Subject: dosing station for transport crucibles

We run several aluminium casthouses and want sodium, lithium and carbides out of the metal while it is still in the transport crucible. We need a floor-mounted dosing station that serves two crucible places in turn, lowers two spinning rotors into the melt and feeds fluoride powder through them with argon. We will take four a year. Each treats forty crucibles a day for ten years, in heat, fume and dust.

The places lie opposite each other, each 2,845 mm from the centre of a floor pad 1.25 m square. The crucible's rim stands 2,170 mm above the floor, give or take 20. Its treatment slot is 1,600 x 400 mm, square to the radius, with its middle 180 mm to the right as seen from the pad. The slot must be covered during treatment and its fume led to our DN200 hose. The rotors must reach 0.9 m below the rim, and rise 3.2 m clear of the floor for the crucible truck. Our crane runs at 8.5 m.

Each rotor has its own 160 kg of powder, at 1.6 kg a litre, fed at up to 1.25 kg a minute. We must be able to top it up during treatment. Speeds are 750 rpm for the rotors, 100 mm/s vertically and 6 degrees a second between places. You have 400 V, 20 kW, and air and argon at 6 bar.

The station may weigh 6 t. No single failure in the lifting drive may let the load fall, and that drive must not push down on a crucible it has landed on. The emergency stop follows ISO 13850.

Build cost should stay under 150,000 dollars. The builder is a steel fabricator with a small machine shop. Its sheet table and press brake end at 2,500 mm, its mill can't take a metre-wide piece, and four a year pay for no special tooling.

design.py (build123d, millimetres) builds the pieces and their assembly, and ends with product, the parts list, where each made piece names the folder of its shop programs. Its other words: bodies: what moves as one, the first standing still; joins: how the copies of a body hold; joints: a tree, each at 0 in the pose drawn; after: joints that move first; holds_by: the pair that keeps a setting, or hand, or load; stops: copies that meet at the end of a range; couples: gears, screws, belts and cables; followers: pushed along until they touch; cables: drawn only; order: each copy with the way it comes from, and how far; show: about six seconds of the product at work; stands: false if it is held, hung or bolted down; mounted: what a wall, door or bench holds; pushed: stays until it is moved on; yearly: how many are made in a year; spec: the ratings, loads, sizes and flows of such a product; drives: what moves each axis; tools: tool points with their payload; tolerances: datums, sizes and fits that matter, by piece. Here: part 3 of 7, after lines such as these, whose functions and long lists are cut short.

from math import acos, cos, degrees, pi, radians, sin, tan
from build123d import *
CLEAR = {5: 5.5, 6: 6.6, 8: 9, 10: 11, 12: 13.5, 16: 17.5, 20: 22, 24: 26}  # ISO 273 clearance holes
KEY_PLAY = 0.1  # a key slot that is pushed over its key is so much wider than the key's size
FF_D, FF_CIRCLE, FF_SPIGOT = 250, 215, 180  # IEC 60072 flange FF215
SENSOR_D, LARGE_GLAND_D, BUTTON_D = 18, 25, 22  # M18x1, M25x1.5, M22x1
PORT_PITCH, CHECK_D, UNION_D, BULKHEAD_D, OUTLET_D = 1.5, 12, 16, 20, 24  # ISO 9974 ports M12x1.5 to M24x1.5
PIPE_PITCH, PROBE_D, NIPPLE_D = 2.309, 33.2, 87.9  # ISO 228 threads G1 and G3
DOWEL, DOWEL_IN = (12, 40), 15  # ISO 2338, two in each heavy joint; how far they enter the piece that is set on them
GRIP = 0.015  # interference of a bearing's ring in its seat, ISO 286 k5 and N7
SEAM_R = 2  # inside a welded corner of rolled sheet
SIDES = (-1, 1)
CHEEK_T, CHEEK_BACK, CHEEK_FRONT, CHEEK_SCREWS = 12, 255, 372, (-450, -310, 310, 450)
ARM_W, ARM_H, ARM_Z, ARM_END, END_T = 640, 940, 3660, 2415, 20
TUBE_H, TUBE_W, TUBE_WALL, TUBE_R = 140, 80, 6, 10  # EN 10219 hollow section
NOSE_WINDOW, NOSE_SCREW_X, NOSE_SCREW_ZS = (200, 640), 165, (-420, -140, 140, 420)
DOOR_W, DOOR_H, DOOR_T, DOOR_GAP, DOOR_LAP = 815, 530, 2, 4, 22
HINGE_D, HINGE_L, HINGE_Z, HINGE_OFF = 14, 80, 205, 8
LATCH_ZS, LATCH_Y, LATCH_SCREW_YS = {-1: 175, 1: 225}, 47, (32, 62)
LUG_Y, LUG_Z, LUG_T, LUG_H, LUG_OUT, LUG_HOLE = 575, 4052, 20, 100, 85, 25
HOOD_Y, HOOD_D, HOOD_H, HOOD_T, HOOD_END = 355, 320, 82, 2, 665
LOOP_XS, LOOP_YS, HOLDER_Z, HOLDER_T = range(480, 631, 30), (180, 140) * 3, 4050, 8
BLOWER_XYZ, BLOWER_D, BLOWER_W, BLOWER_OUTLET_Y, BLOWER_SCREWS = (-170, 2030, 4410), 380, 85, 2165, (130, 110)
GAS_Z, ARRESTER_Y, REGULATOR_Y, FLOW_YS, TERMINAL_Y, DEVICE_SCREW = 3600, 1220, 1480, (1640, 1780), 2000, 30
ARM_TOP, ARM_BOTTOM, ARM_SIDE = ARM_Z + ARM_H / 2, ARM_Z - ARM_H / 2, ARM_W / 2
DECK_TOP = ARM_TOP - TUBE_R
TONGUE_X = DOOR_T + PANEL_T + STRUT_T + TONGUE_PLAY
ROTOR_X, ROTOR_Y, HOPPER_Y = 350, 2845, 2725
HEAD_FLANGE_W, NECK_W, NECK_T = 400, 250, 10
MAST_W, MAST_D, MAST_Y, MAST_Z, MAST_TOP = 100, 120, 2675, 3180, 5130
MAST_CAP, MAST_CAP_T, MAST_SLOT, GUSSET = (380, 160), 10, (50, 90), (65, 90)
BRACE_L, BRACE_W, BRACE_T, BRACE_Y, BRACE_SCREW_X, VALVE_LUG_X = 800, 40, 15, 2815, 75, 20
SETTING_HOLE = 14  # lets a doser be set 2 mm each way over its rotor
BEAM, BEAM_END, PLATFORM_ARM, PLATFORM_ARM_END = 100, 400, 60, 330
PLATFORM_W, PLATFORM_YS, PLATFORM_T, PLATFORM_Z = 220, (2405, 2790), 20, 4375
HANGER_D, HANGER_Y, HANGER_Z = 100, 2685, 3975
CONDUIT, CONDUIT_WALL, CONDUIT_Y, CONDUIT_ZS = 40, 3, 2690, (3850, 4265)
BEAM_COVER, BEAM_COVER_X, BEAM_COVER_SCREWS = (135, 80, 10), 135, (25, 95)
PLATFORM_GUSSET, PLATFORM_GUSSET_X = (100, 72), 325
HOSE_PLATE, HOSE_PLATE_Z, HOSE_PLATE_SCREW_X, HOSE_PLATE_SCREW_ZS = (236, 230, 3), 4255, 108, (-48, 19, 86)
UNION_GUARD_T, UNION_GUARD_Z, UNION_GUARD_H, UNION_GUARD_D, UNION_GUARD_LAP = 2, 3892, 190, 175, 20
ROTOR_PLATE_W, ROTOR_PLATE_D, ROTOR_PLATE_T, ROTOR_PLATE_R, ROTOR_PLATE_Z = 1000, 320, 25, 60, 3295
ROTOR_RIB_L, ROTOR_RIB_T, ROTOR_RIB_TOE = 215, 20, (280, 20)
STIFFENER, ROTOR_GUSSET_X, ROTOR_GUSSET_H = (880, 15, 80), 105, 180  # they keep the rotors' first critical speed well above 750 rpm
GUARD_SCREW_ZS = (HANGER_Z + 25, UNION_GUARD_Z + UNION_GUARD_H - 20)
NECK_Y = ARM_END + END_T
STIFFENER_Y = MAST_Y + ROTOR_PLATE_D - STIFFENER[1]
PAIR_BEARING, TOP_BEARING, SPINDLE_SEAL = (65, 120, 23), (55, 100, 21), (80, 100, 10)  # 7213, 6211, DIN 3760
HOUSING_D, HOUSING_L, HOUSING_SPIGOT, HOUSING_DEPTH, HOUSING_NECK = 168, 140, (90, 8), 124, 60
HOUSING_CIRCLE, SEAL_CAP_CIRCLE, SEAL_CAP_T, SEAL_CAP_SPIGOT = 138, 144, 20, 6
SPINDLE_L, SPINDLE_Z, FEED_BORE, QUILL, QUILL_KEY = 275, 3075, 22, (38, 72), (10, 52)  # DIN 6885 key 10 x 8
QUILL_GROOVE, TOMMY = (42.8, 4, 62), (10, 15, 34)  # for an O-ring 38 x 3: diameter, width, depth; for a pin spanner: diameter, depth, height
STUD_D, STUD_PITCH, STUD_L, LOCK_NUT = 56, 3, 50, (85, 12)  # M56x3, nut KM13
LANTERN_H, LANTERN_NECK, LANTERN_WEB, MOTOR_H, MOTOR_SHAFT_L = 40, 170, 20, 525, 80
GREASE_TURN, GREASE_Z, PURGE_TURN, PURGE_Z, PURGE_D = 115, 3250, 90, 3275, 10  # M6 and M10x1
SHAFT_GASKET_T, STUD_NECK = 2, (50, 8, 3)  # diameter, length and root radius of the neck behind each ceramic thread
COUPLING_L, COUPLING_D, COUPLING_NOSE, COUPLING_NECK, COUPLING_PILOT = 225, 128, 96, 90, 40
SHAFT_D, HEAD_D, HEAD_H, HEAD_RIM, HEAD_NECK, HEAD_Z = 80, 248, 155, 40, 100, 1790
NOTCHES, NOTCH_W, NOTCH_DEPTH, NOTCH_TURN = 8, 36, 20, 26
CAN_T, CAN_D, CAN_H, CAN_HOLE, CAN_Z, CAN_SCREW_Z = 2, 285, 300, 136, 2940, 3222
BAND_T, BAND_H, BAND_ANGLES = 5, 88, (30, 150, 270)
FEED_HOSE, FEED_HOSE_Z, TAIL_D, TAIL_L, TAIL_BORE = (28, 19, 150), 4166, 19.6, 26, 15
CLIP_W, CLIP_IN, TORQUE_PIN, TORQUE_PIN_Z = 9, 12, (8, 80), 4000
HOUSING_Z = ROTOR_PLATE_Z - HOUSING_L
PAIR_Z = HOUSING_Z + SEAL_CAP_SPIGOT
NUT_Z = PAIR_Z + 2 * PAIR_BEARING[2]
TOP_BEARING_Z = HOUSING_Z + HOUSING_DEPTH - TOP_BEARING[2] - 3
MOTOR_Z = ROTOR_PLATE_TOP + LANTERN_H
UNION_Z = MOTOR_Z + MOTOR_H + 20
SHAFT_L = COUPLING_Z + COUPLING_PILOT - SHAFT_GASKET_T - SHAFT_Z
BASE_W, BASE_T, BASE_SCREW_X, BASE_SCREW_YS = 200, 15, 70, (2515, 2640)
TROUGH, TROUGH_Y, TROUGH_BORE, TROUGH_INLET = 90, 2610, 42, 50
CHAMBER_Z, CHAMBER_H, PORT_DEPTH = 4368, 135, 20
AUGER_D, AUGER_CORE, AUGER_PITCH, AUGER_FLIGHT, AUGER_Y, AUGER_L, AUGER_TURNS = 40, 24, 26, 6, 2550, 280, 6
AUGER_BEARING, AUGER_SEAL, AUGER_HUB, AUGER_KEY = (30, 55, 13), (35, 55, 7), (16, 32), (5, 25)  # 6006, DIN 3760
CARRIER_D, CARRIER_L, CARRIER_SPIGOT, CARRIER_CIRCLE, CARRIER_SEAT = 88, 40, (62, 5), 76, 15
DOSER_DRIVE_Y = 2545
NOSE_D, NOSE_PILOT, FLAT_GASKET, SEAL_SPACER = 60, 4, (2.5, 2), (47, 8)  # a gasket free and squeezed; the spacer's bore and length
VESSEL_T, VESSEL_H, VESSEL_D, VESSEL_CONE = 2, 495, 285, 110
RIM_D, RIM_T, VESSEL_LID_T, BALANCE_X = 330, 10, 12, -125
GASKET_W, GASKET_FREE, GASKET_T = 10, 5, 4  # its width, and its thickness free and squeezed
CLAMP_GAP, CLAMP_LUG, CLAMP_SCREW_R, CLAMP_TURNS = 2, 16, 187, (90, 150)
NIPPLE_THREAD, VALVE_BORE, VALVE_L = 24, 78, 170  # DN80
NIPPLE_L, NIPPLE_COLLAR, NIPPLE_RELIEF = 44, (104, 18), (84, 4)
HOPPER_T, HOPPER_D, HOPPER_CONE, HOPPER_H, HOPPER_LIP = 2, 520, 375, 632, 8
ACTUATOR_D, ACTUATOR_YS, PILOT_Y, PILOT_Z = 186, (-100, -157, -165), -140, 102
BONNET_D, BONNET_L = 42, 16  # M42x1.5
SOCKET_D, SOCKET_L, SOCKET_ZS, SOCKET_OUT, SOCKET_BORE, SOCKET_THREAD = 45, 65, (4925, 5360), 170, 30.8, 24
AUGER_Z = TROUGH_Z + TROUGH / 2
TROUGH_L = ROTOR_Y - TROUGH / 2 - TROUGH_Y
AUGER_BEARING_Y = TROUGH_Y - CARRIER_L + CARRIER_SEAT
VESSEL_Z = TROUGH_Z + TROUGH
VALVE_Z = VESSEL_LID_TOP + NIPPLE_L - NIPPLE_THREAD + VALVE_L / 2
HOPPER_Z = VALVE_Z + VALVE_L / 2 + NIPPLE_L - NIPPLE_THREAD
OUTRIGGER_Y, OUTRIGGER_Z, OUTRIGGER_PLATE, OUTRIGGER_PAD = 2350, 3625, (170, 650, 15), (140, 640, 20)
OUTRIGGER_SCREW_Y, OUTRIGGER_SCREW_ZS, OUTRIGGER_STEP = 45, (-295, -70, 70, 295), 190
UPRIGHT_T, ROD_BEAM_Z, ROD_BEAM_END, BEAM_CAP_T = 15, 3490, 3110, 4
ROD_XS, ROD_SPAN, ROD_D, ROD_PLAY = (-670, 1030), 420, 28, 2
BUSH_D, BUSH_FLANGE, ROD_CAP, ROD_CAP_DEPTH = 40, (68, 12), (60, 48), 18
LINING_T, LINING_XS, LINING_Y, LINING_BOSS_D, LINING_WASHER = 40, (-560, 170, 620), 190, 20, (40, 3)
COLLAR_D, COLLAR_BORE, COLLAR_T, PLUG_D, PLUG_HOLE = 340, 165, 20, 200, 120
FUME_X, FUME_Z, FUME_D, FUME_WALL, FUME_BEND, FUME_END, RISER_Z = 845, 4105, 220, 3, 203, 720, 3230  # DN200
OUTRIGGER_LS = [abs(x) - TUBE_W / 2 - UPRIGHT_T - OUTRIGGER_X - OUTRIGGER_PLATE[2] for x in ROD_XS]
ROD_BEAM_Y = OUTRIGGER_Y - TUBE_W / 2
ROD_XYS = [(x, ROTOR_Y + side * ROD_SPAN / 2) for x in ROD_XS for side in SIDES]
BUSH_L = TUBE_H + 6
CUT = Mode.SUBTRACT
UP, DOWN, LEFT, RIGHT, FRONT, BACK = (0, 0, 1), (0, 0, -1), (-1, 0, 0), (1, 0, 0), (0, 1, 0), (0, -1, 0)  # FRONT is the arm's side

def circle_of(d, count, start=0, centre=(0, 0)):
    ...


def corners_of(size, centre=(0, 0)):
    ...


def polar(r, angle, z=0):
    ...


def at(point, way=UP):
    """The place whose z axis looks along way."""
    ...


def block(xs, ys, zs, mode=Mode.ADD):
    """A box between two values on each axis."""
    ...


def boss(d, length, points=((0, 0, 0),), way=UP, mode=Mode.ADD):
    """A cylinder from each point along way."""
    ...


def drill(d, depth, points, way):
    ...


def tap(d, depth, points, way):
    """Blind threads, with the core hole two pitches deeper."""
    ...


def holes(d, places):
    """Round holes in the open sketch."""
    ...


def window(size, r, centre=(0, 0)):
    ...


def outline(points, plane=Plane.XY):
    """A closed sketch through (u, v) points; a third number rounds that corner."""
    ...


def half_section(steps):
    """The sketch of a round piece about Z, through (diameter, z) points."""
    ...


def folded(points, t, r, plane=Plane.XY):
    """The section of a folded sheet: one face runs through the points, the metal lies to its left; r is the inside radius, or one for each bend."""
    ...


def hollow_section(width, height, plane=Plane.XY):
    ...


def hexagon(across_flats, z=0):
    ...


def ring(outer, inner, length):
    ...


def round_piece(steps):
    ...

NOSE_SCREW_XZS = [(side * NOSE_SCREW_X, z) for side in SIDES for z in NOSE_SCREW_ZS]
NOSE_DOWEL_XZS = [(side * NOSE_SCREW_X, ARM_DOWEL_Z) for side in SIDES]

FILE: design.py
def door(side):
    seam = (DOOR_W + DOOR_GAP) / 2
    with BuildPart() as leaf:
        with BuildSketch(Plane.YZ):
            RectangleRounded(DOOR_W, DOOR_H, 4)
            for z in (level * LATCH_ZS[side] for level in SIDES):
                holes(14, [(side * (LATCH_Y - seam), z)])
                holes(CLEAR[5], [(side * (y - seam), z) for y in LATCH_SCREW_YS])
        extrude(amount=DOOR_T)
    return leaf.part


def make_inner_door():
    return door(-1)


def make_outer_door():
    return door(1)


def make_hinge_pin():
    """The fixed half of a weld-on hinge: two knuckles on feet toward +X, and the pin."""
    r, gap = HINGE_L / 2, HINGE_L / 6 + 0.05
    with BuildPart() as hinge:
        revolve(half_section([(0, -r), (6, -r), (HINGE_D, 6 - r), (HINGE_D, -gap), (8, -gap), (8, gap), (HINGE_D, gap), (HINGE_D, r - 6), (6, r), (0, r)]))
        for level in SIDES:
            block((0, HINGE_OFF), (-4, 4), (level * gap, level * (r - 6)))
    return hinge.part


def make_hinge_leaf():
    """The door's half; its leaf reaches toward -Y."""
    with BuildPart() as hinge:
        Cylinder(HINGE_D / 2, HINGE_L / 3)
        block((2, HINGE_OFF - DOOR_T), (-20, 0), (-HINGE_L / 6, HINGE_L / 6))
        Hole(4.05)
    return hinge.part


def make_latch():
    """A lever latch; x = 0 is the door's face and y = 0 the seam between the doors."""
    with BuildPart() as latch:
        block((-3, 0), (6, 70), (-20, 20))
        block((-14, -3), (14, 68), (-15, 15))
        drill(12.1, 14, [(0, LATCH_Y, 0)], LEFT)
        drill(5, 10, [(0, y, 0) for y in LATCH_SCREW_YS], LEFT)
    return latch.part


def make_latch_lever():
    with BuildPart() as lever:
        block((-26, -14.05), (14, 62), (-13, 13))
        boss(11, 20, [(-20, 14, 0)], BACK)
        block((-24, -18), (62, 100), (-8, 8))
        boss(12, 15 + TONGUE_X, [(-15, LATCH_Y, 0)], RIGHT)
        block((TONGUE_X, TONGUE_X + 3.8), (LATCH_Y - 4, LATCH_Y + 4), (-4, 4))
        drill(5, 12, [(TONGUE_X + 3.8, LATCH_Y, 0)], LEFT)
    return lever.part


def make_latch_grip():
    with BuildPart() as grip:
        block((-28, -14), (90, 132), (-12, 12))
        fillet(grip.edges().filter_by(Axis.Y), 4)
        block((-24, -18), (90, 100), (-8, 8), CUT)
    return grip.part


def make_latch_tongue():
    """Turns in behind the middle strut"""
    with BuildPart() as tongue:
        block((TONGUE_X, TONGUE_X + 4), (6, LATCH_Y + 10), (-9, 9))
        chamfer(tongue.faces().sort_by(Axis.X)[0].edges().filter_by(Axis.Y), 2)
        block((TONGUE_X, TONGUE_X + 4), (LATCH_Y - 4, LATCH_Y + 4), (-4, 4), CUT)
    return tongue.part


def make_arm_lug():
    with BuildPart() as lug:
        with BuildSketch(Plane.XZ):
            Rectangle(LUG_OUT, LUG_H, align=(Align.MIN, Align.CENTER))
            with Locations((LUG_OUT, 0)):
                Circle(LUG_H / 2)
                Circle(LUG_HOLE / 2, mode=CUT)
        extrude(amount=LUG_T / 2, both=True)
    return lug.part


HOOD_L = HOOD_END + ARM_SIDE


def make_cable_hood():
    with BuildPart() as hood:
        extrude(folded([(HOOD_D, 0), (HOOD_D, HOOD_H), (0, HOOD_H), (0, 0)], HOOD_T, HOOD_T, Plane.YZ), HOOD_L)
        block((LOOP_XS[0] + ARM_SIDE - 25, LOOP_XS[-1] + ARM_SIDE + 20), (0, HOOD_T), (0, 62), CUT)
    return hood.part


def make_hood_end():
    t = HOOD_T
    with BuildPart() as end:
        extrude(outline([(t, 0), (HOOD_D - t, 0), (HOOD_D - t, HOOD_H - t, 3), (t, HOOD_H - t, 3)], Plane.YZ), t)
    return end.part


def make_cable_carrier():
    """Reaches into the duct and holds the moving end of the cable loop"""
    inner, outer, back, front = LOOP_XS[0] - 30, LOOP_XS[-1] + 21, min(LOOP_YS) - 30, CHEEK_FRONT + 30
    with BuildPart() as carrier:
        extrude(outline([(ARM_SIDE, front), (inner, front, 15), (inner, back, 10), (outer, back, 10), (outer, front + 140, 60), (ARM_SIDE, front + 140)]), HOLDER_T)
        drill(LARGE_GLAND_D, HOLDER_T, list(zip(LOOP_XS, LOOP_YS)), UP)
    return carrier.part


def make_blower():
    """The volute lies from x = 0 to its width, with the inlet toward -X and the outlet flange on the deck."""
    drop, y = DECK_TOP - BLOWER_XYZ[2], BLOWER_OUTLET_Y - BLOWER_XYZ[1]
    with BuildPart() as fan:
        with BuildSketch(Plane.YZ):
            Circle(BLOWER_D / 2)
            with Locations((y - 45, 0)):
                Rectangle(90, -drop - 90, align=(Align.MIN, Align.MAX))
            with Locations((0, 0)):
                Rectangle(y + 45, BLOWER_D / 2, align=(Align.MIN, Align.MAX))
        extrude(amount=BLOWER_W)
        block((0, BLOWER_W), (y - 45, y + 45), (drop, -BLOWER_D / 2))
        block((BLOWER_W / 2 - 80, BLOWER_W / 2 + 80), (y - 70, y + 70), (drop, drop + 6))
        boss(104, 65, way=LEFT)
        drill(96, 68, [(-65, 0, 0)], RIGHT)
        drill(BLOWER_D - 6, BLOWER_W - 6, [(3, 0, 0)], RIGHT)
        drill(16, 3, [(BLOWER_W, 0, 0)], LEFT)
        block((3, BLOWER_W - 3), (y - 42, y + 42), (drop, -40), CUT)
        drill(CLEAR[8], 6, [(x, v, drop) for x, v in corners_of(BLOWER_SCREWS, (BLOWER_W / 2, y))], UP)
    return fan.part


def make_blower_motor():
    """With its impeller, which stands in the volute."""
    return round_piece([(0, -16), (100, -16), (100, -70), (300, -50), (300, -10), (14, -10), (14, 0), (150, 0), (150, 10), (120, 10), (120, 75), (134, 75), (134, 165, 20), (0, 165)])


def make_panel_device(depth, width, height):
    """A box on the inner face of the gas panel, with two threads in its back."""
    with BuildPart() as unit:
        block((-depth, 0), (-width / 2, width / 2), (-height / 2, height / 2))
        fillet(unit.edges().filter_by(Axis.X), 6)
        block((-depth - 6, -depth), (10 - width / 2, width / 2 - 10), (10 - height / 2, height / 2 - 10))
        drill(6, 14, [(0, 0, level * DEVICE_SCREW) for level in SIDES], LEFT)
    return unit.part

# ================================================================ head frame
NECK_H_PLATE, NECK_L = PLATFORM_Z - ARM_BOTTOM, MAST_Y - NECK_Y
BRACE_SCREW_XS = [x for side in SIDES for x in (side * BRACE_SCREW_X, side * ROTOR_X - VALVE_LUG_X, side * ROTOR_X + VALVE_LUG_X)]
BASE_SCREW_XYS = [(side * BASE_SCREW_X, y) for y in BASE_SCREW_YS for side in SIDES]
HOSE_PLATE_XZS = [(side * HOSE_PLATE_SCREW_X, z) for side in SIDES for z in HOSE_PLATE_SCREW_ZS]
BEAM_COVER_XS = [BEAM_COVER_X + x for x in BEAM_COVER_SCREWS]


def make_head_flange():
    wide, narrow, top = HEAD_FLANGE_W / 2, NECK_W / 2, PLATFORM_Z - ARM_Z
    right = [(wide, -ARM_H / 2), (wide, ARM_H / 2), (narrow, ARM_H / 2), (narrow, top)]
    with BuildPart() as flange:
        with BuildSketch(Plane.XZ):
            add(outline(right + [(-x, z) for x, z in right[::-1]]))
            window(NOSE_WINDOW, 40)
            holes(CLEAR[16], NOSE_SCREW_XZS)
            holes(DOWEL[0], NOSE_DOWEL_XZS)
            holes(6, [(x, z + HOSE_PLATE_Z - ARM_Z) for x, z in HOSE_PLATE_XZS])
        extrude(amount=-END_T)
    return flange.part


def make_hose_plate():
    """The hoses and cables to the dosers are tied to its slots."""
    with BuildPart() as plate:
        with BuildSketch(Plane.XZ):
            RectangleRounded(*HOSE_PLATE[:2], 5)
            holes(CLEAR[6], HOSE_PLATE_XZS)
            with GridLocations(32, 70, 6, 3):
                SlotOverall(20, 6, rotation=90, mode=CUT)
        extrude(amount=HOSE_PLATE[2])
    return plate.part


def make_neck_side():
    with BuildPart() as side:
        with BuildSketch(Plane.YZ):
            Rectangle(NECK_L, NECK_H_PLATE, align=Align.MIN)
        extrude(amount=NECK_T)
    return side.part


def make_neck_end():
    with BuildPart() as end:
        with BuildSketch():
            Rectangle(NECK_W - 2 * NECK_T, NECK_L, align=(Align.CENTER, Align.MIN))
        extrude(amount=NECK_T)
    return end.part


def make_mast():
    with BuildPart() as mast:
        extrude(hollow_section(MAST_W, MAST_D), MAST_TOP - MAST_Z)
    return mast.part


def make_mast_cap():
    with BuildPart() as cap:
        with BuildSketch():
            with Locations((0, MAST_CAP[1] / 2)):
                RectangleRounded(*MAST_CAP, 8)
            window(MAST_SLOT, 10, (0, MAST_D / 2))
            holes(10, [(side * BRACE_SCREW_X, BRACE_Y - MAST_Y) for side in SIDES])
        extrude(amount=MAST_CAP_T)
    return cap.part


def make_mast_gusset():
    with BuildPart() as gusset:
        extrude(outline([(0, 0), (0, -GUSSET[1]), (GUSSET[0], -GUSSET[1], 15), (GUSSET[0], 0)], Plane.XZ), NECK_T / 2, both=True)
    return gusset.part


def make_valve_brace():
    with BuildPart() as brace:
        block((-BRACE_L / 2, BRACE_L / 2), (-BRACE_W / 2, BRACE_W / 2), (0, BRACE_T))
        drill(SETTING_HOLE, BRACE_T, [(x, 0, 0) for x in BRACE_SCREW_XS], UP)
    return brace.part


def make_cross_beam():
    with BuildPart() as beam:
        extrude(hollow_section(BEAM, BEAM, Plane.YZ), BEAM_END - NECK_W / 2)
        drill(10, TUBE_WALL, [(x - NECK_W / 2, 0, -BEAM / 2) for x in BEAM_COVER_XS], UP)
    return beam.part


def make_beam_cover():
    with BuildPart() as cover:
        with BuildSketch():
            RectangleRounded(*BEAM_COVER[:2], 5, align=(Align.MIN, Align.CENTER))
            holes(CLEAR[10], [(x, 0) for x in BEAM_COVER_SCREWS])
        extrude(amount=BEAM_COVER[2])
    return cover.part


def make_platform_gusset():
    length, height = PLATFORM_GUSSET
    with BuildPart() as gusset:
        extrude(outline([(0, 0), (-length, 0), (-length, -10), (-10, -height), (0, -height)], Plane.YZ), NECK_T / 2, both=True)
    return gusset.part


def make_conduit():
    with BuildPart() as conduit:
        with BuildSketch():
            RectangleRounded(CONDUIT, CONDUIT, 2 * CONDUIT_WALL)
            window((CONDUIT - 2 * CONDUIT_WALL,) * 2, CONDUIT_WALL)
        extrude(amount=CONDUIT_ZS[1] - CONDUIT_ZS[0])
    return conduit.part


def make_platform_arm():
    with BuildPart() as arm:
        extrude(hollow_section(PLATFORM_ARM, PLATFORM_ARM, Plane.YZ), PLATFORM_ARM_END - NECK_W / 2)
    return arm.part


def make_platform():
    with BuildPart() as platform:
        with BuildSketch():
            with Locations((0, sum(PLATFORM_YS) / 2)):
                RectangleRounded(PLATFORM_W, PLATFORM_YS[1] - PLATFORM_YS[0], 10)
            holes(SETTING_HOLE, BASE_SCREW_XYS)
        extrude(amount=PLATFORM_T)
    return platform.part


def make_hanger():
    with BuildPart() as hanger:
        extrude(hollow_section(BEAM, HANGER_D), PLATFORM_Z - BEAM - HANGER_Z)
        for side in SIDES:
            drill(6, TUBE_WALL, [(side * BEAM / 2, 0, z - HANGER_Z) for z in GUARD_SCREW_ZS], (-side, 0, 0))
    return hanger.part


def make_union_guard():
    """An angle, with the second side welded on, as the brake can't close so deep a channel. The union's torque pin lies loose in its front."""
    with BuildPart() as guard:
        extrude(folded([(-BEAM / 2, -UNION_GUARD_LAP), (-BEAM / 2, UNION_GUARD_D), (BEAM / 2, UNION_GUARD_D)], UNION_GUARD_T, UNION_GUARD_T), UNION_GUARD_H)
        drill(CLEAR[6], UNION_GUARD_T, [(-BEAM / 2, 0, z - UNION_GUARD_Z) for z in GUARD_SCREW_ZS], LEFT)
        drill(TORQUE_PIN[0] + 6, UNION_GUARD_T, [(0, UNION_GUARD_D, TORQUE_PIN_Z - UNION_GUARD_Z)], FRONT)
    return guard.part


def make_guard_side():
    with BuildPart() as side:
        block((BEAM / 2, BEAM / 2 + UNION_GUARD_T), (-UNION_GUARD_LAP, UNION_GUARD_D + UNION_GUARD_T), (0, UNION_GUARD_H))
        drill(CLEAR[6], UNION_GUARD_T, [(BEAM / 2, 0, z - UNION_GUARD_Z) for z in GUARD_SCREW_ZS], RIGHT)
    return side.part


def make_rotor_plate():
    half, back, front = ROTOR_PLATE_W / 2, MAST_Y - ROTOR_Y, MAST_Y - ROTOR_Y + ROTOR_PLATE_D
    right = [(NECK_W / 2, back + MAST_D), (NECK_W / 2, back), (half, back, ROTOR_PLATE_R), (half, front, ROTOR_PLATE_R)]
    with BuildPart() as plate:
        with BuildSketch():
            add(outline(right + [(-x, *rest) for x, *rest in right[::-1]]))
            for centre in ((side * ROTOR_X, 0) for side in SIDES):
                holes(LANTERN_NECK, [centre])
                holes(CLEAR[12], circle_of(FF_CIRCLE, 4, 45, centre))
        extrude(amount=ROTOR_PLATE_T)
    return plate.part


def make_rotor_rib():
    low, (toe, toe_h) = MAST_Z - ROTOR_PLATE_Z, ROTOR_RIB_TOE
    with BuildPart() as rib:
        extrude(outline([(0, 0), (0, low), (toe, low), (toe, low + toe_h), (ROTOR_RIB_L, low + toe_h, 6), (ROTOR_RIB_L, 0)], Plane.XZ), ROTOR_RIB_T / 2, both=True)
    return rib.part


def make_rotor_stiffener():
    with BuildPart() as bar:
        Box(*STIFFENER, align=(Align.CENTER, Align.MIN, Align.MIN))
    return bar.part


def make_rotor_gusset():
    """From a mast's front to the stiffener"""
    length = STIFFENER_Y - MAST_Y - MAST_D
    with BuildPart() as gusset:
        extrude(outline([(0, 0), (length, 0), (length, STIFFENER[2]), (20, ROTOR_GUSSET_H), (0, ROTOR_GUSSET_H)], Plane.YZ), STIFFENER[1] / 2, both=True)
    return gusset.part


# ================================================================ rotor units; turned pieces are lists of (diameter, z)
SPINDLE_PAIR, SPINDLE_NUT, SPINDLE_TOP = PAIR_Z - SPINDLE_Z, NUT_Z - SPINDLE_Z, TOP_BEARING_Z - SPINDLE_Z
RELIEF_D, RELIEF_L = STUD_D - 1.5 * STUD_PITCH, 2 * STUD_PITCH
SPINDLE = [(STUD_D - 4, 0), (STUD_D, 2), (STUD_D, STUD_L - RELIEF_L), (RELIEF_D, STUD_L - RELIEF_L), (RELIEF_D, STUD_L), (SPINDLE_SEAL[0] - 2, STUD_L), (SPINDLE_SEAL[0], STUD_L + 3),
           (SPINDLE_SEAL[0], SPINDLE_PAIR), (PAIR_BEARING[0] + GRIP, SPINDLE_PAIR), (PAIR_BEARING[0] + GRIP, SPINDLE_NUT - 2), (PAIR_BEARING[0], SPINDLE_NUT - 1), (PAIR_BEARING[0], SPINDLE_NUT + 14), (PAIR_BEARING[0] - 3, SPINDLE_NUT + 15.5),
           (PAIR_BEARING[0] - 3, SPINDLE_TOP), (TOP_BEARING[0] + GRIP, SPINDLE_TOP), (TOP_BEARING[0] + GRIP, SPINDLE_TOP + 24), (TOP_BEARING[0] - 1, SPINDLE_TOP + 25),
           (TOP_BEARING[0] - 1, SPINDLE_L - 1), (TOP_BEARING[0] - 3, SPINDLE_L)]
SPINDLE_BORE = [(QUILL[0] + 2, SPINDLE_L), (QUILL[0], SPINDLE_L - 1), (QUILL[0], SPINDLE_L - QUILL[1]), (FEED_BORE, SPINDLE_L - QUILL[1]), (FEED_BORE, 0)]
HOUSING_TOP, HOUSING_SEAT = HOUSING_L + HOUSING_SPIGOT[1], SEAL_CAP_SPIGOT + 2 * PAIR_BEARING[2]
HOUSING = [(HOUSING_D - 2, 0), (HOUSING_D, 1), (HOUSING_D, HOUSING_L - 1), (HOUSING_D - 2, HOUSING_L), (HOUSING_SPIGOT[0] - 0.05, HOUSING_L), (HOUSING_SPIGOT[0] - 0.05, HOUSING_TOP - 1), (HOUSING_SPIGOT[0] - 2, HOUSING_TOP)]
HOUSING_BORE = [(HOUSING_NECK, HOUSING_TOP), (HOUSING_NECK, HOUSING_DEPTH), (TOP_BEARING[1], HOUSING_DEPTH), (TOP_BEARING[1], HOUSING_SEAT + 1), (TOP_BEARING[1] + 2, HOUSING_SEAT),
                (PAIR_BEARING[1], HOUSING_SEAT), (PAIR_BEARING[1], 1), (PAIR_BEARING[1] + 2, 0)]
SEAL_CAP_TOP = SEAL_CAP_T + SEAL_CAP_SPIGOT
SEAL_CAP = [(HOUSING_D - 2, 0), (HOUSING_D, 1), (HOUSING_D, SEAL_CAP_T), (PAIR_BEARING[1] - 0.05, SEAL_CAP_T), (PAIR_BEARING[1] - 0.05, SEAL_CAP_TOP - 1), (PAIR_BEARING[1] - 2, SEAL_CAP_TOP)]
SEAL_CAP_BORE = [(SPINDLE_SEAL[1] + 2, SEAL_CAP_TOP), (SPINDLE_SEAL[1], SEAL_CAP_TOP - 2), (SPINDLE_SEAL[1], 6), (SPINDLE_SEAL[0] + 2, 6), (SPINDLE_SEAL[0] + 2, 0)]
LANTERN = [(LANTERN_NECK - 2.2, -ROTOR_PLATE_T), (LANTERN_NECK - 0.2, 1 - ROTOR_PLATE_T), (LANTERN_NECK - 0.2, 0), (FF_D - 2, 0), (FF_D, 1), (FF_D, LANTERN_H - 1), (FF_D - 2, LANTERN_H)]
LANTERN_BORE = [(FF_SPIGOT + 2, LANTERN_H), (FF_SPIGOT, LANTERN_H - 1), (FF_SPIGOT, LANTERN_H - 8), (160, LANTERN_H - 8), (160, LANTERN_WEB), (HOUSING_SPIGOT[0], LANTERN_WEB),
                (HOUSING_SPIGOT[0], 1 - ROTOR_PLATE_T), (HOUSING_SPIGOT[0] + 2, -ROTOR_PLATE_T)]
STUD_ROOM = STUD_L + 8
COUPLING = [(COUPLING_NOSE, 0), (COUPLING_D, 28), (COUPLING_D, 110), (COUPLING_NECK, 135), (COUPLING_NECK, COUPLING_L - 1), (COUPLING_NECK - 2, COUPLING_L)]
COUPLING_BORE = [(STUD_D + 2, COUPLING_L), (STUD_D, COUPLING_L - 1), (STUD_D, COUPLING_L - STUD_ROOM), (FEED_BORE, COUPLING_L - STUD_ROOM), (FEED_BORE, COUPLING_PILOT + STUD_ROOM),
                 (STUD_D, COUPLING_PILOT + STUD_ROOM), (STUD_D, COUPLING_PILOT + 1), (STUD_D + 2, COUPLING_PILOT), (SHAFT_D, COUPLING_PILOT), (SHAFT_D, 1), (SHAFT_D + 2, 0)]
HEAD = [(HEAD_D - 4, 0), (HEAD_D, 2), (HEAD_D, HEAD_RIM), (HEAD_NECK, 116, 30), (HEAD_NECK, HEAD_H - 2), (HEAD_NECK - 4, HEAD_H)]
HEAD_BORE = [(STUD_D + 2, HEAD_H), (STUD_D, HEAD_H - 1), (STUD_D, HEAD_H - STUD_ROOM), (40, HEAD_H - STUD_ROOM), (40, 66), (180, 16), (180, 0)]
CAN = [(CAN_HOLE, 0), (CAN_D, 0), (CAN_D, CAN_H)]


def make_spindle():
    with BuildPart() as spindle:
        revolve(half_section(SPINDLE + SPINDLE_BORE))
        drill(*QUILL_GROOVE[:2], [(0, 0, SPINDLE_L - QUILL_GROOVE[2])], UP)
        with BuildSketch(Plane.YZ):
            with Locations((0, SPINDLE_L)):
                SlotOverall(2 * QUILL_KEY[1], QUILL_KEY[0] + KEY_PLAY, rotation=90)
        extrude(amount=TOP_BEARING[0], mode=CUT)
    return spindle.part


def make_bearing_housing():
    with BuildPart() as housing:
        revolve(half_section(HOUSING + HOUSING_BORE))
        tap(10, 20, [(*xy, HOUSING_L) for xy in circle_of(HOUSING_CIRCLE, 6)], DOWN)
        tap(8, 16, circle_of(SEAL_CAP_CIRCLE, 4, 45), UP)
        for d, depth in ((6, 10), (5, HOUSING_D / 2)):  # the grease way, above the lower bearings
            drill(d, depth, [polar(HOUSING_D / 2, GREASE_TURN, GREASE_Z - HOUSING_Z)], polar(-1, GREASE_TURN))
    return housing.part


def make_grease_nipple():
    """Its extension reaches out through the can band"""
    with BuildPart() as nipple:
        revolve(half_section([(3, -6), (6, -6), (6, 0), (10, 0), (10, 76), (5, 78), (6.5, 82), (4, 85), (0, 85), (0, 80), (3, 80)]))
        extrude(hexagon(11, 68), 8)
    return nipple.part


def make_purge_nozzle():
    """Blows cool air into the heat can, which leaves by its bottom and keeps fume out"""
    with BuildPart() as nozzle:
        boss(PURGE_D, BAND_T + 1, way=DOWN)
        extrude(hexagon(14), 6)
        boss(13, 18)
        Hole(2)
    return nozzle.part


def make_seal_cap():
    with BuildPart() as cap:
        revolve(half_section(SEAL_CAP + SEAL_CAP_BORE))
        with Locations(*circle_of(SEAL_CAP_CIRCLE, 4, 45)):
            Hole(CLEAR[8] / 2)
    return cap.part


def make_lock_nut():
    with BuildPart() as nut:
        revolve(half_section([(PAIR_BEARING[0], 0), (79, 0), (LOCK_NUT[0], 3), LOCK_NUT, (PAIR_BEARING[0], LOCK_NUT[1])]))
        with PolarLocations(LOCK_NUT[0] / 2, 4):
            Box(6, 7, 3 * LOCK_NUT[1], mode=CUT)
    return nut.part


def make_preload_spring():
    """A wave spring on the floating bearing's outer ring, drawn flat"""
    return ring(TOP_BEARING[1] - 0.2, 89, HOUSING_Z + HOUSING_DEPTH - TOP_BEARING_Z - TOP_BEARING[2])


def make_lantern():
    """Centres and squares the motor to the bearing housing, whatever the welded plate does: both registers are bored in one chucking."""
    with BuildPart() as lantern:
        revolve(half_section(LANTERN + LANTERN_BORE))
        with Locations(*circle_of(FF_CIRCLE, 4, 45)):
            Hole(CLEAR[12] / 2)
        with Locations(*circle_of(HOUSING_CIRCLE, 6)):
            Hole(CLEAR[10] / 2)
    return lantern.part


def make_rotor_motor():
    """Flange face on z = 0, terminal box toward +X."""
    with BuildPart() as motor:
        with BuildSketch(Plane.XY.offset(55)):
            Circle(105)
            with PolarLocations(112, 28):
                Rectangle(26, 6)
        extrude(amount=345)
        revolve(half_section([(0, -4), (FF_SPIGOT - 0.05, -4), (FF_SPIGOT - 0.05, 0), (FF_D, 0), (FF_D, 20), (190, 20), (210, 55), (210, 395), (260, 395), (260, MOTOR_H, 40), (0, MOTOR_H)]))
        block((100, 190), (-72, 72), (110, 280))
        drill(40.1, MOTOR_H + 4, [(0, 0, -4)], UP)
        drill(131, 224, [(0, 0, 118)], UP)
        drill(12, 20, circle_of(FF_CIRCLE, 4, 45), UP)
    return motor.part


def make_motor_shaft():
    """The motor's hollow shaft with its rotor and key."""
    top, quill = UNION_Z - MOTOR_Z, QUILL[0] - 0.04
    with BuildPart() as shaft:
        block((15, quill / 2 + 3), (0.02 - QUILL_KEY[0] / 2, QUILL_KEY[0] / 2 - 0.02), (-54, -14))
        revolve(half_section([(FEED_BORE, -MOTOR_SHAFT_L), (quill, -MOTOR_SHAFT_L), (quill, -4), (40, -4), (40, 120), (130, 120), (130, 340), (40, 340), (40, top), (30, top), (30, top - 22), (FEED_BORE, top - 22)]))
    return shaft.part


def make_feed_seal():
    """O-ring 38 x 3, squeezed by a fifth between the motor's shaft and the spindle"""
    with BuildPart() as seal:
        Torus(QUILL[0] / 2 + 1.5, 1.5)
    return seal.part


def make_union_rotor():
    return round_piece([(16, -20), (30, -20), (30, 0), (42, 0), (42, 18), (30, 18), (30, 60), (44, 60), (44, 80), (30, 80), (30, 120), (16, 120)])


def make_union_body():
    """With its hose tail and its torque pin."""
    seat = FEED_HOSE_Z - UNION_Z - 2
    with BuildPart() as body:
        boss(TORQUE_PIN[0], TORQUE_PIN[1] - 25, [(0, 25, TORQUE_PIN_Z - UNION_Z)], FRONT)
        revolve(half_section([(30.1, 24), (62, 24), (62, 165), (42, 172), (42, 212), (30, 214), (30, seat), (TAIL_D, seat), (TAIL_D, seat + TAIL_L - 3), (TAIL_D - 2, seat + TAIL_L), (TAIL_BORE, seat + TAIL_L),
                              (TAIL_BORE, 120.05), (30.1, 120.05), (30.1, 80.05), (44.1, 80.05), (44.1, 59.95), (30.1, 59.95)]))
    return body.part


def make_feed_hose():
    """Lets the union follow the motor's shaft, and comes off to free it."""
    return ring(*FEED_HOSE)


def make_hose_clip():
    """Drawn tight."""
    bore = FEED_HOSE[0] - 0.6
    with BuildPart() as clip:
        Cylinder(bore / 2 + 0.8, CLIP_W)
        block((-9, 9), (bore / 2, bore / 2 + 9), (-CLIP_W / 2, CLIP_W / 2))
        Hole(bore / 2)
    return clip.part


def make_pipe_fitting():
    """Its bonded seal lies on the hexagon's face."""
    seat = FEED_HOSE_Z + FEED_HOSE[2] + 2 - CHAMBER_Z
    with BuildPart() as fitting:
        revolve(half_section([(0, 14), (OUTLET_D, 14), (OUTLET_D, 0), (22, 0), (22, seat + 8), (40, seat + 8), (40, seat), (TAIL_D, seat), (TAIL_D, seat - TAIL_L + 3), (TAIL_D - 2, seat - TAIL_L), (0, seat - TAIL_L)]))
        extrude(hexagon(32), -14)
        Hole(TAIL_BORE / 2)
    return fitting.part


def make_coupling():
    """A pin spanner holds it while a rotor is changed; both threads are made up with high-temperature paste."""
    with BuildPart() as coupling:
        revolve(half_section(COUPLING + COUPLING_BORE))
        for side in SIDES:
            drill(*TOMMY[:2], [(side * COUPLING_D / 2, 0, TOMMY[2])], (-side, 0, 0))
    return coupling.part


def make_rotor_shaft():
    d, length, radius = STUD_NECK
    stud = [(FEED_BORE, STUD_L - 2), (STUD_D, STUD_L - 2), (STUD_D, length), (d, length - 3), (d, 0, radius), (SHAFT_D - 0.1, 0)]
    return round_piece([(step[0], -step[1], *step[2:]) for step in stud] + [(step[0], SHAFT_L + step[1], *step[2:]) for step in stud[::-1]])


def make_shaft_gasket():
    """Gives as the hot coupling grows more than the ceramic stud"""
    return ring(SHAFT_D - 1, STUD_D + 2, SHAFT_GASKET_T)


def make_rotor_head():
    with BuildPart() as head:
        revolve(half_section(HEAD + HEAD_BORE))
        with BuildSketch():
            with PolarLocations(HEAD_D / 2, NOTCHES):
                RectangleRounded(2 * NOTCH_DEPTH, NOTCH_W, 12)
        extrude(amount=HEAD_H, mode=CUT)
    return head.part


def rolled(line, t):
    """A shell about Z, welded from rolled cones and cylinders and flat rings; line is its outer face as (diameter, z), from the centre hole outward."""
    with BuildPart() as shell:
        revolve(folded([(d / 2, z) for d, z in line], t, SEAM_R, Plane.XZ))
    return shell.part


def make_heat_can():
    with BuildPart() as can:
        add(rolled(CAN, CAN_T))
        for angle in BAND_ANGLES:
            drill(CLEAR[5], 3 * CAN_T, [polar(CAN_D / 2 + CAN_T, angle, CAN_SCREW_Z - CAN_Z)], polar(-1, angle))
    return can.part


BAND_BORE, BAND_Z = CAN_D + 0.4, ROTOR_PLATE_Z - BAND_H


def make_can_band():
    with BuildPart() as band:
        add(ring(BAND_BORE + 2 * BAND_T, BAND_BORE, BAND_H))
        for angle in BAND_ANGLES:
            drill(5, 3 * BAND_T, [polar(BAND_BORE / 2 - BAND_T, angle, CAN_SCREW_Z - BAND_Z)], polar(1, angle))
        for d, angle, z in ((12, GREASE_TURN, GREASE_Z), (PURGE_D, PURGE_TURN, PURGE_Z)):
            drill(d, 3 * BAND_T, [polar(BAND_BORE / 2 - BAND_T, angle, z - BAND_Z)], polar(1, angle))
    return band.part


# ================================================================ dosers
SHANK_L, LAND_L = AUGER_BEARING_Y + AUGER_BEARING[2] - AUGER_Y, 18
AUGER = [(AUGER_BEARING[0] - 2, 0), (AUGER_BEARING[0] + GRIP, 1), (AUGER_BEARING[0] + GRIP, SHANK_L), (AUGER_SEAL[0] - 1, SHANK_L), (AUGER_SEAL[0], SHANK_L + 1.5), (AUGER_SEAL[0], SHANK_L + LAND_L),
         (AUGER_D, SHANK_L + LAND_L), (AUGER_D, AUGER_L - 30), (AUGER_CORE - 1, AUGER_L - 21.5), (AUGER_CORE - 1, AUGER_L)]
GROOVE_W = AUGER_PITCH - AUGER_FLIGHT
GROOVE_END = AUGER_L - 30 - GROOVE_W / 2 - (AUGER_TURNS - 1) * AUGER_PITCH
CLAMP_GRIP = RIM_T + GASKET_T + VESSEL_LID_T
ACTUATOR_SCREW_XZS = circle_of(ACTUATOR_D, 4, 45)
CARRIER_TOP = CARRIER_L + CARRIER_SPIGOT[1]
NOSE_L = TROUGH_Y - CARRIER_L - DOSER_DRIVE_Y + NOSE_PILOT
CARRIER = [(NOSE_D - 1, -NOSE_L), (NOSE_D - 0.04, 0.5 - NOSE_L), (NOSE_D - 0.04, 0), (CARRIER_D - 2, 0), (CARRIER_D, 1), (CARRIER_D, CARRIER_L), (CARRIER_SPIGOT[0] - 0.05, CARRIER_L), (CARRIER_SPIGOT[0] - 0.05, CARRIER_TOP - 0.5), (CARRIER_SPIGOT[0] - 1, CARRIER_TOP)]
CARRIER_BORE = [(AUGER_BEARING[1] + 1, CARRIER_TOP), (AUGER_BEARING[1] - GRIP, CARRIER_TOP - 1), (AUGER_BEARING[1] - GRIP, CARRIER_SEAT), (48, CARRIER_SEAT), (48, -NOSE_L)]
TROUGH_SEAT = CARRIER_SPIGOT[1] + FLAT_GASKET[1]
VESSEL = [(TROUGH_INLET, 0), (TROUGH - 10, 0), (VESSEL_D, VESSEL_CONE), (VESSEL_D, VESSEL_H)]
HOPPER = [(VALVE_BORE, 0), (NIPPLE_COLLAR[0] + 6, 0), (HOPPER_D, HOPPER_CONE), (HOPPER_D, HOPPER_H - HOPPER_T), (HOPPER_D + 2 * HOPPER_LIP, HOPPER_H - HOPPER_T)]
SOCKET = [(SOCKET_D - 1.2, 0), (SOCKET_D - 0.2, 0.5), (SOCKET_D - 0.2, SOCKET_L - 0.5), (SOCKET_D - 1.2, SOCKET_L)]
NIPPLE_RELIEF_ZS = (NIPPLE_COLLAR[1] + FLAT_GASKET[0], NIPPLE_COLLAR[1] + FLAT_GASKET[0] + NIPPLE_RELIEF[1])  # above the land that centres the gasket
NIPPLE = [(NIPPLE_COLLAR[0], 0), NIPPLE_COLLAR, (NIPPLE_D, NIPPLE_COLLAR[1]), (NIPPLE_D, NIPPLE_RELIEF_ZS[0]), *[(NIPPLE_RELIEF[0], z) for z in NIPPLE_RELIEF_ZS], (NIPPLE_D, NIPPLE_RELIEF_ZS[1]),
          (NIPPLE_D, NIPPLE_L - 1.5), (NIPPLE_D - 3, NIPPLE_L)]


def make_doser_base():
    with BuildPart() as base:
        with BuildSketch():
            with Locations((0, sum(PLATFORM_YS) / 2)):
                RectangleRounded(BASE_W, PLATFORM_YS[1] - PLATFORM_YS[0] - 10, 8)
            holes(CLEAR[10], BASE_SCREW_XYS[:2])
            holes(10, BASE_SCREW_XYS[2:])
        extrude(amount=BASE_T)
    return base.part


def make_trough():
    """The screw's axis runs along Y from the drive's end."""
    with BuildPart() as trough:
        block((-TROUGH / 2, TROUGH / 2), (0, TROUGH_L), (-TROUGH / 2, TROUGH / 2))
        drill(TROUGH_BORE, TROUGH_L, [(0, 0, 0)], FRONT)
        drill(CARRIER_SPIGOT[0], TROUGH_SEAT, [(0, 0, 0)], FRONT)
        drill(TROUGH_INLET, TROUGH / 2, [(0, HOPPER_Y - TROUGH_Y, TROUGH / 2)], DOWN)
        tap(6, 14, [(x, 0, z) for x, z in circle_of(CARRIER_CIRCLE, 4, 45)], FRONT)
    return trough.part


def make_chamber():
    """Argon enters at the top and sweeps the powder off the screw's tip into the feed hose."""
    with BuildPart() as chamber:
        block((-TROUGH / 2, TROUGH / 2), (-TROUGH / 2, TROUGH / 2), (0, CHAMBER_H))
        drill(TROUGH_BORE, TROUGH / 2 + 12, [(0, -TROUGH / 2, AUGER_Z - CHAMBER_Z)], FRONT)
        for d, z, way in ((OUTLET_D, 0, UP), (UNION_D, CHAMBER_H, DOWN)):
            drill(d, PORT_DEPTH, [(0, 0, z)], way)
            drill(d - PORT_PITCH, abs(AUGER_Z - CHAMBER_Z - z), [(0, 0, z)], way)
    return chamber.part


def make_metering_screw():
    """A right-hand screw; 16 ml, or 26 g of powder, a turn"""
    with BuildPart() as turn:
        with BuildSketch(Plane.XZ):
            with Locations((AUGER_CORE / 2, 0)):
                Rectangle(AUGER_D / 2 - AUGER_CORE / 2 + 1, GROOVE_W, align=(Align.MIN, Align.CENTER))
        sweep(path=Helix(AUGER_PITCH, AUGER_PITCH, AUGER_CORE / 2), is_frenet=True)
    with BuildPart() as screw:
        revolve(half_section([(0, AUGER_HUB[1]), AUGER_HUB, (AUGER_HUB[0], 0), *AUGER, (0, AUGER_L)]))
        with BuildSketch(Plane.YZ):
            SlotOverall(2 * AUGER_KEY[1], AUGER_KEY[0] + KEY_PLAY, rotation=90)
        extrude(amount=AUGER_D, mode=CUT)
        for k in range(AUGER_TURNS + 1):
            with Locations((0, 0, GROOVE_END + k * AUGER_PITCH)):
                add(turn.part, mode=CUT)
    return screw.part


def make_carrier_gasket():
    return ring(CARRIER_SPIGOT[0] - 0.4, 50, FLAT_GASKET[0])


def make_seal_spacer():
    """Backs the lip seal against the gas, on the bearing's outer ring"""
    return ring(AUGER_BEARING[1] - 0.2, *SEAL_SPACER)


def make_nipple_gasket():
    return ring(NIPPLE_COLLAR[0], NIPPLE_D + 0.1, FLAT_GASKET[0])


def make_bearing_carrier():
    """Its nose covers the screw's shank and centres the gearmotor on it"""
    with BuildPart() as carrier:
        revolve(half_section(CARRIER + CARRIER_BORE))
        with Locations(*circle_of(CARRIER_CIRCLE, 4, 45)):
            Hole(CLEAR[6] / 2)
    return carrier.part


def make_doser_gearmotor():
    """Output axis along Y, its face on y = 0; the motor lies along +X."""
    foot, motor_at = -TROUGH / 2, (0, -65, 55)
    with BuildPart() as case:
        block((-90, 90), (-125, -82), (foot, 200))
        block((-82, 82), (-82, 0), (foot, 135))
        fillet(case.edges().filter_by(Axis.Y), 5)
        with Locations(at(motor_at, RIGHT)):
            add(round_piece([(0, 80), (140, 80), (140, 104), (128, 104), (128, 118), (140, 118), (140, 240), (146, 240), (146, 340, 28), (0, 340)]))
        block((125, 215), (-110, -20), (110, 172))
        boss(16, 5, [(x, -125, 85) for x in (-65, 65)], BACK)
        drill(NOSE_D, NOSE_PILOT + 1, [(0, 0, 0)], BACK)
        drill(25.1, 70, [(0, 0, 0)], BACK)
        drill(82, 24.1, [(0, -32.95, 0)], BACK)
        drill(10, 20, [(x, y - DOSER_DRIVE_Y, foot) for x, y in BASE_SCREW_XYS[:2]], UP)
    return case.part


def make_doser_shaft():
    """With its worm wheel and key; its end looks along +Z."""
    stub = AUGER_HUB[0] - 0.04
    with BuildPart() as shaft:
        block((5, stub / 2 + 2), (0.02 - AUGER_KEY[0] / 2, AUGER_KEY[0] / 2 - 0.02), (6, 25))
        revolve(half_section([(0, -68), (25, -68), (25, -57), (80, -57), (80, -33), (25, -33), (25, 4), (stub, 4), (stub, 35), (0, 35)]))
    return shaft.part


def socket_hole(z):
    drill(SOCKET_D, SOCKET_OUT, [(0, 0, z)], BACK)


def make_vessel():
    with BuildPart() as vessel:
        add(rolled(VESSEL, VESSEL_T))
        socket_hole(SOCKET_ZS[0] - VESSEL_Z)
    return vessel.part


def make_vessel_rim():
    return ring(RIM_D, VESSEL_D + 0.4, RIM_T)


def make_vessel_gasket():
    return ring(RIM_D, RIM_D - 2 * GASKET_W, GASKET_FREE)


def make_vessel_lid():
    with BuildPart() as lid:
        with BuildSketch():
            Circle(RIM_D / 2)
            Circle(VALVE_BORE / 2, mode=CUT)
            holes(CHECK_D, [(BALANCE_X, 0)])
        extrude(amount=VESSEL_LID_T)
    return lid.part

def make_vessel_clamp():
    """One half of a V-clamp, on the +X side; z = 0 is the underside of the vessel's rim. Its flanks wedge the rim and the lid together."""
    slope = tan(radians(15))
    lower = [(RIM_D + 4, 2 * slope), (RIM_D - 12, -6 * slope), (RIM_D - 12, -4), (RIM_D + 8, -4)]
    with BuildPart() as clamp:
        revolve(half_section(lower + [(RIM_D + 18, CLAMP_GRIP / 2)] + [(d, CLAMP_GRIP - z) for d, z in lower[::-1]]))
        block((-RIM_D, CLAMP_GAP / 2), (-RIM_D, RIM_D), (-RIM_D, RIM_D), CUT)
        for side, d in zip(SIDES, (8, CLEAR[8])):
            block((CLAMP_GAP / 2, CLAMP_GAP / 2 + CLAMP_LUG), (side * (RIM_D / 2 + 3), side * (CLAMP_SCREW_R + 12)), (0, CLAMP_GRIP))
            drill(d, CLAMP_LUG, [(CLAMP_GAP / 2, side * CLAMP_SCREW_R, CLAMP_GRIP / 2)], RIGHT)
    return clamp.part


def make_valve_nipple():
    return round_piece(NIPPLE + [(VALVE_BORE, NIPPLE_L), (VALVE_BORE, 0)])


def make_lock_valve():
    half, lug = VALVE_L / 2, MAST_TOP + MAST_CAP_T - VALVE_Z
    with BuildPart() as valve:
        Sphere(72)
        for z in (-half, half - 36):
            extrude(hexagon(104, z), 36)
        boss(56, -ACTUATOR_YS[0], way=BACK)
        boss(BONNET_D, BONNET_L, [(0, ACTUATOR_YS[0], 0)], BACK)
        block((-VALVE_LUG_X - 14, VALVE_LUG_X + 14), (45, BRACE_Y - HOPPER_Y + 20), (lug - 20, lug))
        Hole(VALVE_BORE / 2)
        Sphere(62.05, mode=CUT)
        drill(NIPPLE_D, NIPPLE_THREAD, [(0, 0, -half), (0, 0, half - NIPPLE_THREAD)], UP)
        drill(22.1, BONNET_L - ACTUATOR_YS[0], [(0, 0, 0)], BACK)
        drill(10, 20, [(side * VALVE_LUG_X, BRACE_Y - HOPPER_Y, lug) for side in SIDES], DOWN)
    return valve.part


def make_valve_ball():
    """Drawn shut."""
    with BuildPart() as ball:
        Sphere(62)
        boss(22, 45 - ACTUATOR_YS[0], way=BACK)
        drill(VALVE_BORE, 140, [(-70, 0, 0)], RIGHT)
    return ball.part


def make_valve_actuator():
    near, far, _ = ACTUATOR_YS
    with BuildPart() as actuator:
        boss(ACTUATOR_D, near - far, [(0, near, 0)], BACK)
        boss(30, near - far, [(x, near, z) for x, z in ACTUATOR_SCREW_XZS], BACK)
        block((-20, 40), (far, PILOT_Y + 20), (80, PILOT_Z))
        drill(22.1, 46, [(0, near, 0)], BACK)
        drill(BONNET_D, BONNET_L + 2, [(0, near, 0)], BACK)
        drill(8, 18, [(x, far, z) for x, z in ACTUATOR_SCREW_XZS], FRONT)
        drill(UNION_D, 14, [(0, PILOT_Y, PILOT_Z)], DOWN)
    return actuator.part


def make_actuator_cap():
    _, near, far = ACTUATOR_YS
    with BuildPart() as cap:
        boss(ACTUATOR_D + 4, near - far, [(0, near, 0)], BACK)
        boss(32, near - far, [(x, near, z) for x, z in ACTUATOR_SCREW_XZS], BACK)
        block((-20, 40), (far, near), (80, PILOT_Z))
        drill(CLEAR[8], near - far, [(x, near, z) for x, z in ACTUATOR_SCREW_XZS], BACK)
    return cap.part


def make_pilot_valve():
    with BuildPart() as pilot:
        boss(UNION_D, 12, way=DOWN)
        boss(24, 62)
        block((-32, 32), (-30, 8), (60, 96))
        boss(28, 136, [(-68, -12, 78)], RIGHT)
    return pilot.part


def make_hopper():
    with BuildPart() as hopper:
        add(rolled(HOPPER, HOPPER_T))
        socket_hole(SOCKET_ZS[1] - HOPPER_Z)
    return hopper.part


def make_switch_socket():
    return round_piece(SOCKET + [(PROBE_D, SOCKET_L), (PROBE_D, SOCKET_L - SOCKET_THREAD), (SOCKET_BORE, SOCKET_L - SOCKET_THREAD), (SOCKET_BORE, 0)])


def make_level_switch():
    """A vibrating rod; z = 0 is the face that seats on the socket."""
    with BuildPart() as switch:
        boss(16, 150, way=DOWN)
        boss(PROBE_D, 19, way=DOWN)
        extrude(hexagon(41), 16)
        boss(48, 34, [(0, 0, 16)])
        boss(36, 12, [(0, 0, 50)])
    return switch.part


def make_switch_head():
    return round_piece([(0, 64), (36, 64), (36, 50), (70, 50), (84, 58), (84, 118, 10), (0, 118)])


def make_balance_valve():
    """A cock on a pigtail, open in use: argon passes both ways, so that the vessel follows the chamber's pressure."""
    with BuildPart() as valve:
        boss(CHECK_D, 10, way=DOWN)
        extrude(hexagon(19), 10)
        boss(10, 150)
        with Locations(Location((0, 0, 70), (90, 0, 0))):
            Torus(34, 4)
        extrude(hexagon(24, 100), 12)
        boss(18, 70, [(0, 0, 150)])
    return valve.part


# ================================================================ outriggers, lid and fume pipe
OUTRIGGER_SCREW_YZS = [(side * OUTRIGGER_SCREW_Y, z) for side in SIDES for z in OUTRIGGER_SCREW_ZS]
LINING_XYS = [(x, side * LINING_Y) for x in LINING_XS for side in SIDES]
LID_OPENINGS = [(side * ROTOR_X, COLLAR_BORE) for side in SIDES] + [(0, PLUG_HOLE), (FUME_X, 200)]
BUSH_BORE = ROD_D + ROD_PLAY
ROD_BUSH = [(BUSH_D - 2.2, -BUSH_L), (BUSH_D - 0.2, 1 - BUSH_L), (BUSH_D - 0.2, 0), (BUSH_FLANGE[0], 0), (BUSH_FLANGE[0], BUSH_FLANGE[1] - 1), (BUSH_FLANGE[0] - 2, BUSH_FLANGE[1])]
ROD_STOP = [(ROD_CAP[0] - 2, 0), (ROD_CAP[0], 1), (ROD_CAP[0], 20), (40, ROD_CAP[1])]
ROD_STOP_BORE = [(CLEAR[16], ROD_CAP[1]), (CLEAR[16], ROD_CAP_DEPTH), (ROD_D + 0.4, ROD_CAP_DEPTH), (ROD_D + 0.4, 0)]
PLUG = [(PLUG_HOLE - 6, -16), (PLUG_HOLE - 2, -14), (PLUG_HOLE - 2, 0), (PLUG_D, 0), (PLUG_D, COLLAR_T - 2), (PLUG_D - 4, COLLAR_T)]


def outrigger_plate(size, hole):
    with BuildPart() as plate:
        with BuildSketch(Plane.YZ):
            RectangleRounded(*size[:2], 5)
            holes(hole, OUTRIGGER_SCREW_YZS)
        extrude(amount=size[2])
    return plate.part


def make_outrigger_pad():
    return outrigger_plate((2 * (ARM_END - OUTRIGGER_Y), *OUTRIGGER_PAD[1:]), 12)


def make_outrigger_plate():
    return outrigger_plate(OUTRIGGER_PLATE, CLEAR[12])


def make_short_outrigger(length=OUTRIGGER_LS[0]):
    with BuildPart() as beam:
        extrude(hollow_section(TUBE_W, TUBE_H, Plane.YZ), length)
        drill(6, TUBE_WALL, [(length / 2, 0, -TUBE_H / 2)], UP)  # vent for welding
    return beam.part


def make_long_outrigger():
    """Reaches past the fume pipe"""
    return make_short_outrigger(OUTRIGGER_LS[1])


def make_upright():
    near, end, beam = -TUBE_W / 2 - 8, OUTRIGGER_STEP + TUBE_H / 2 + 8, ROD_BEAM_Z - OUTRIGGER_Z
    with BuildPart() as upright:
        extrude(outline([(near, -end), (-near, -end), (215, beam - TUBE_H / 2 - 8), (215, beam + TUBE_H / 2), (70, end), (near, end)], Plane.YZ), UPRIGHT_T / 2, both=True)
    return upright.part


def make_rod_beam():
    with BuildPart() as beam:
        extrude(hollow_section(TUBE_W, TUBE_H, Plane.XZ), ROD_BEAM_Y - ROD_BEAM_END)
        drill(BUSH_D, TUBE_H, [(0, y - ROD_BEAM_Y, -TUBE_H / 2) for x, y in ROD_XYS[:2]], UP)
    return beam.part
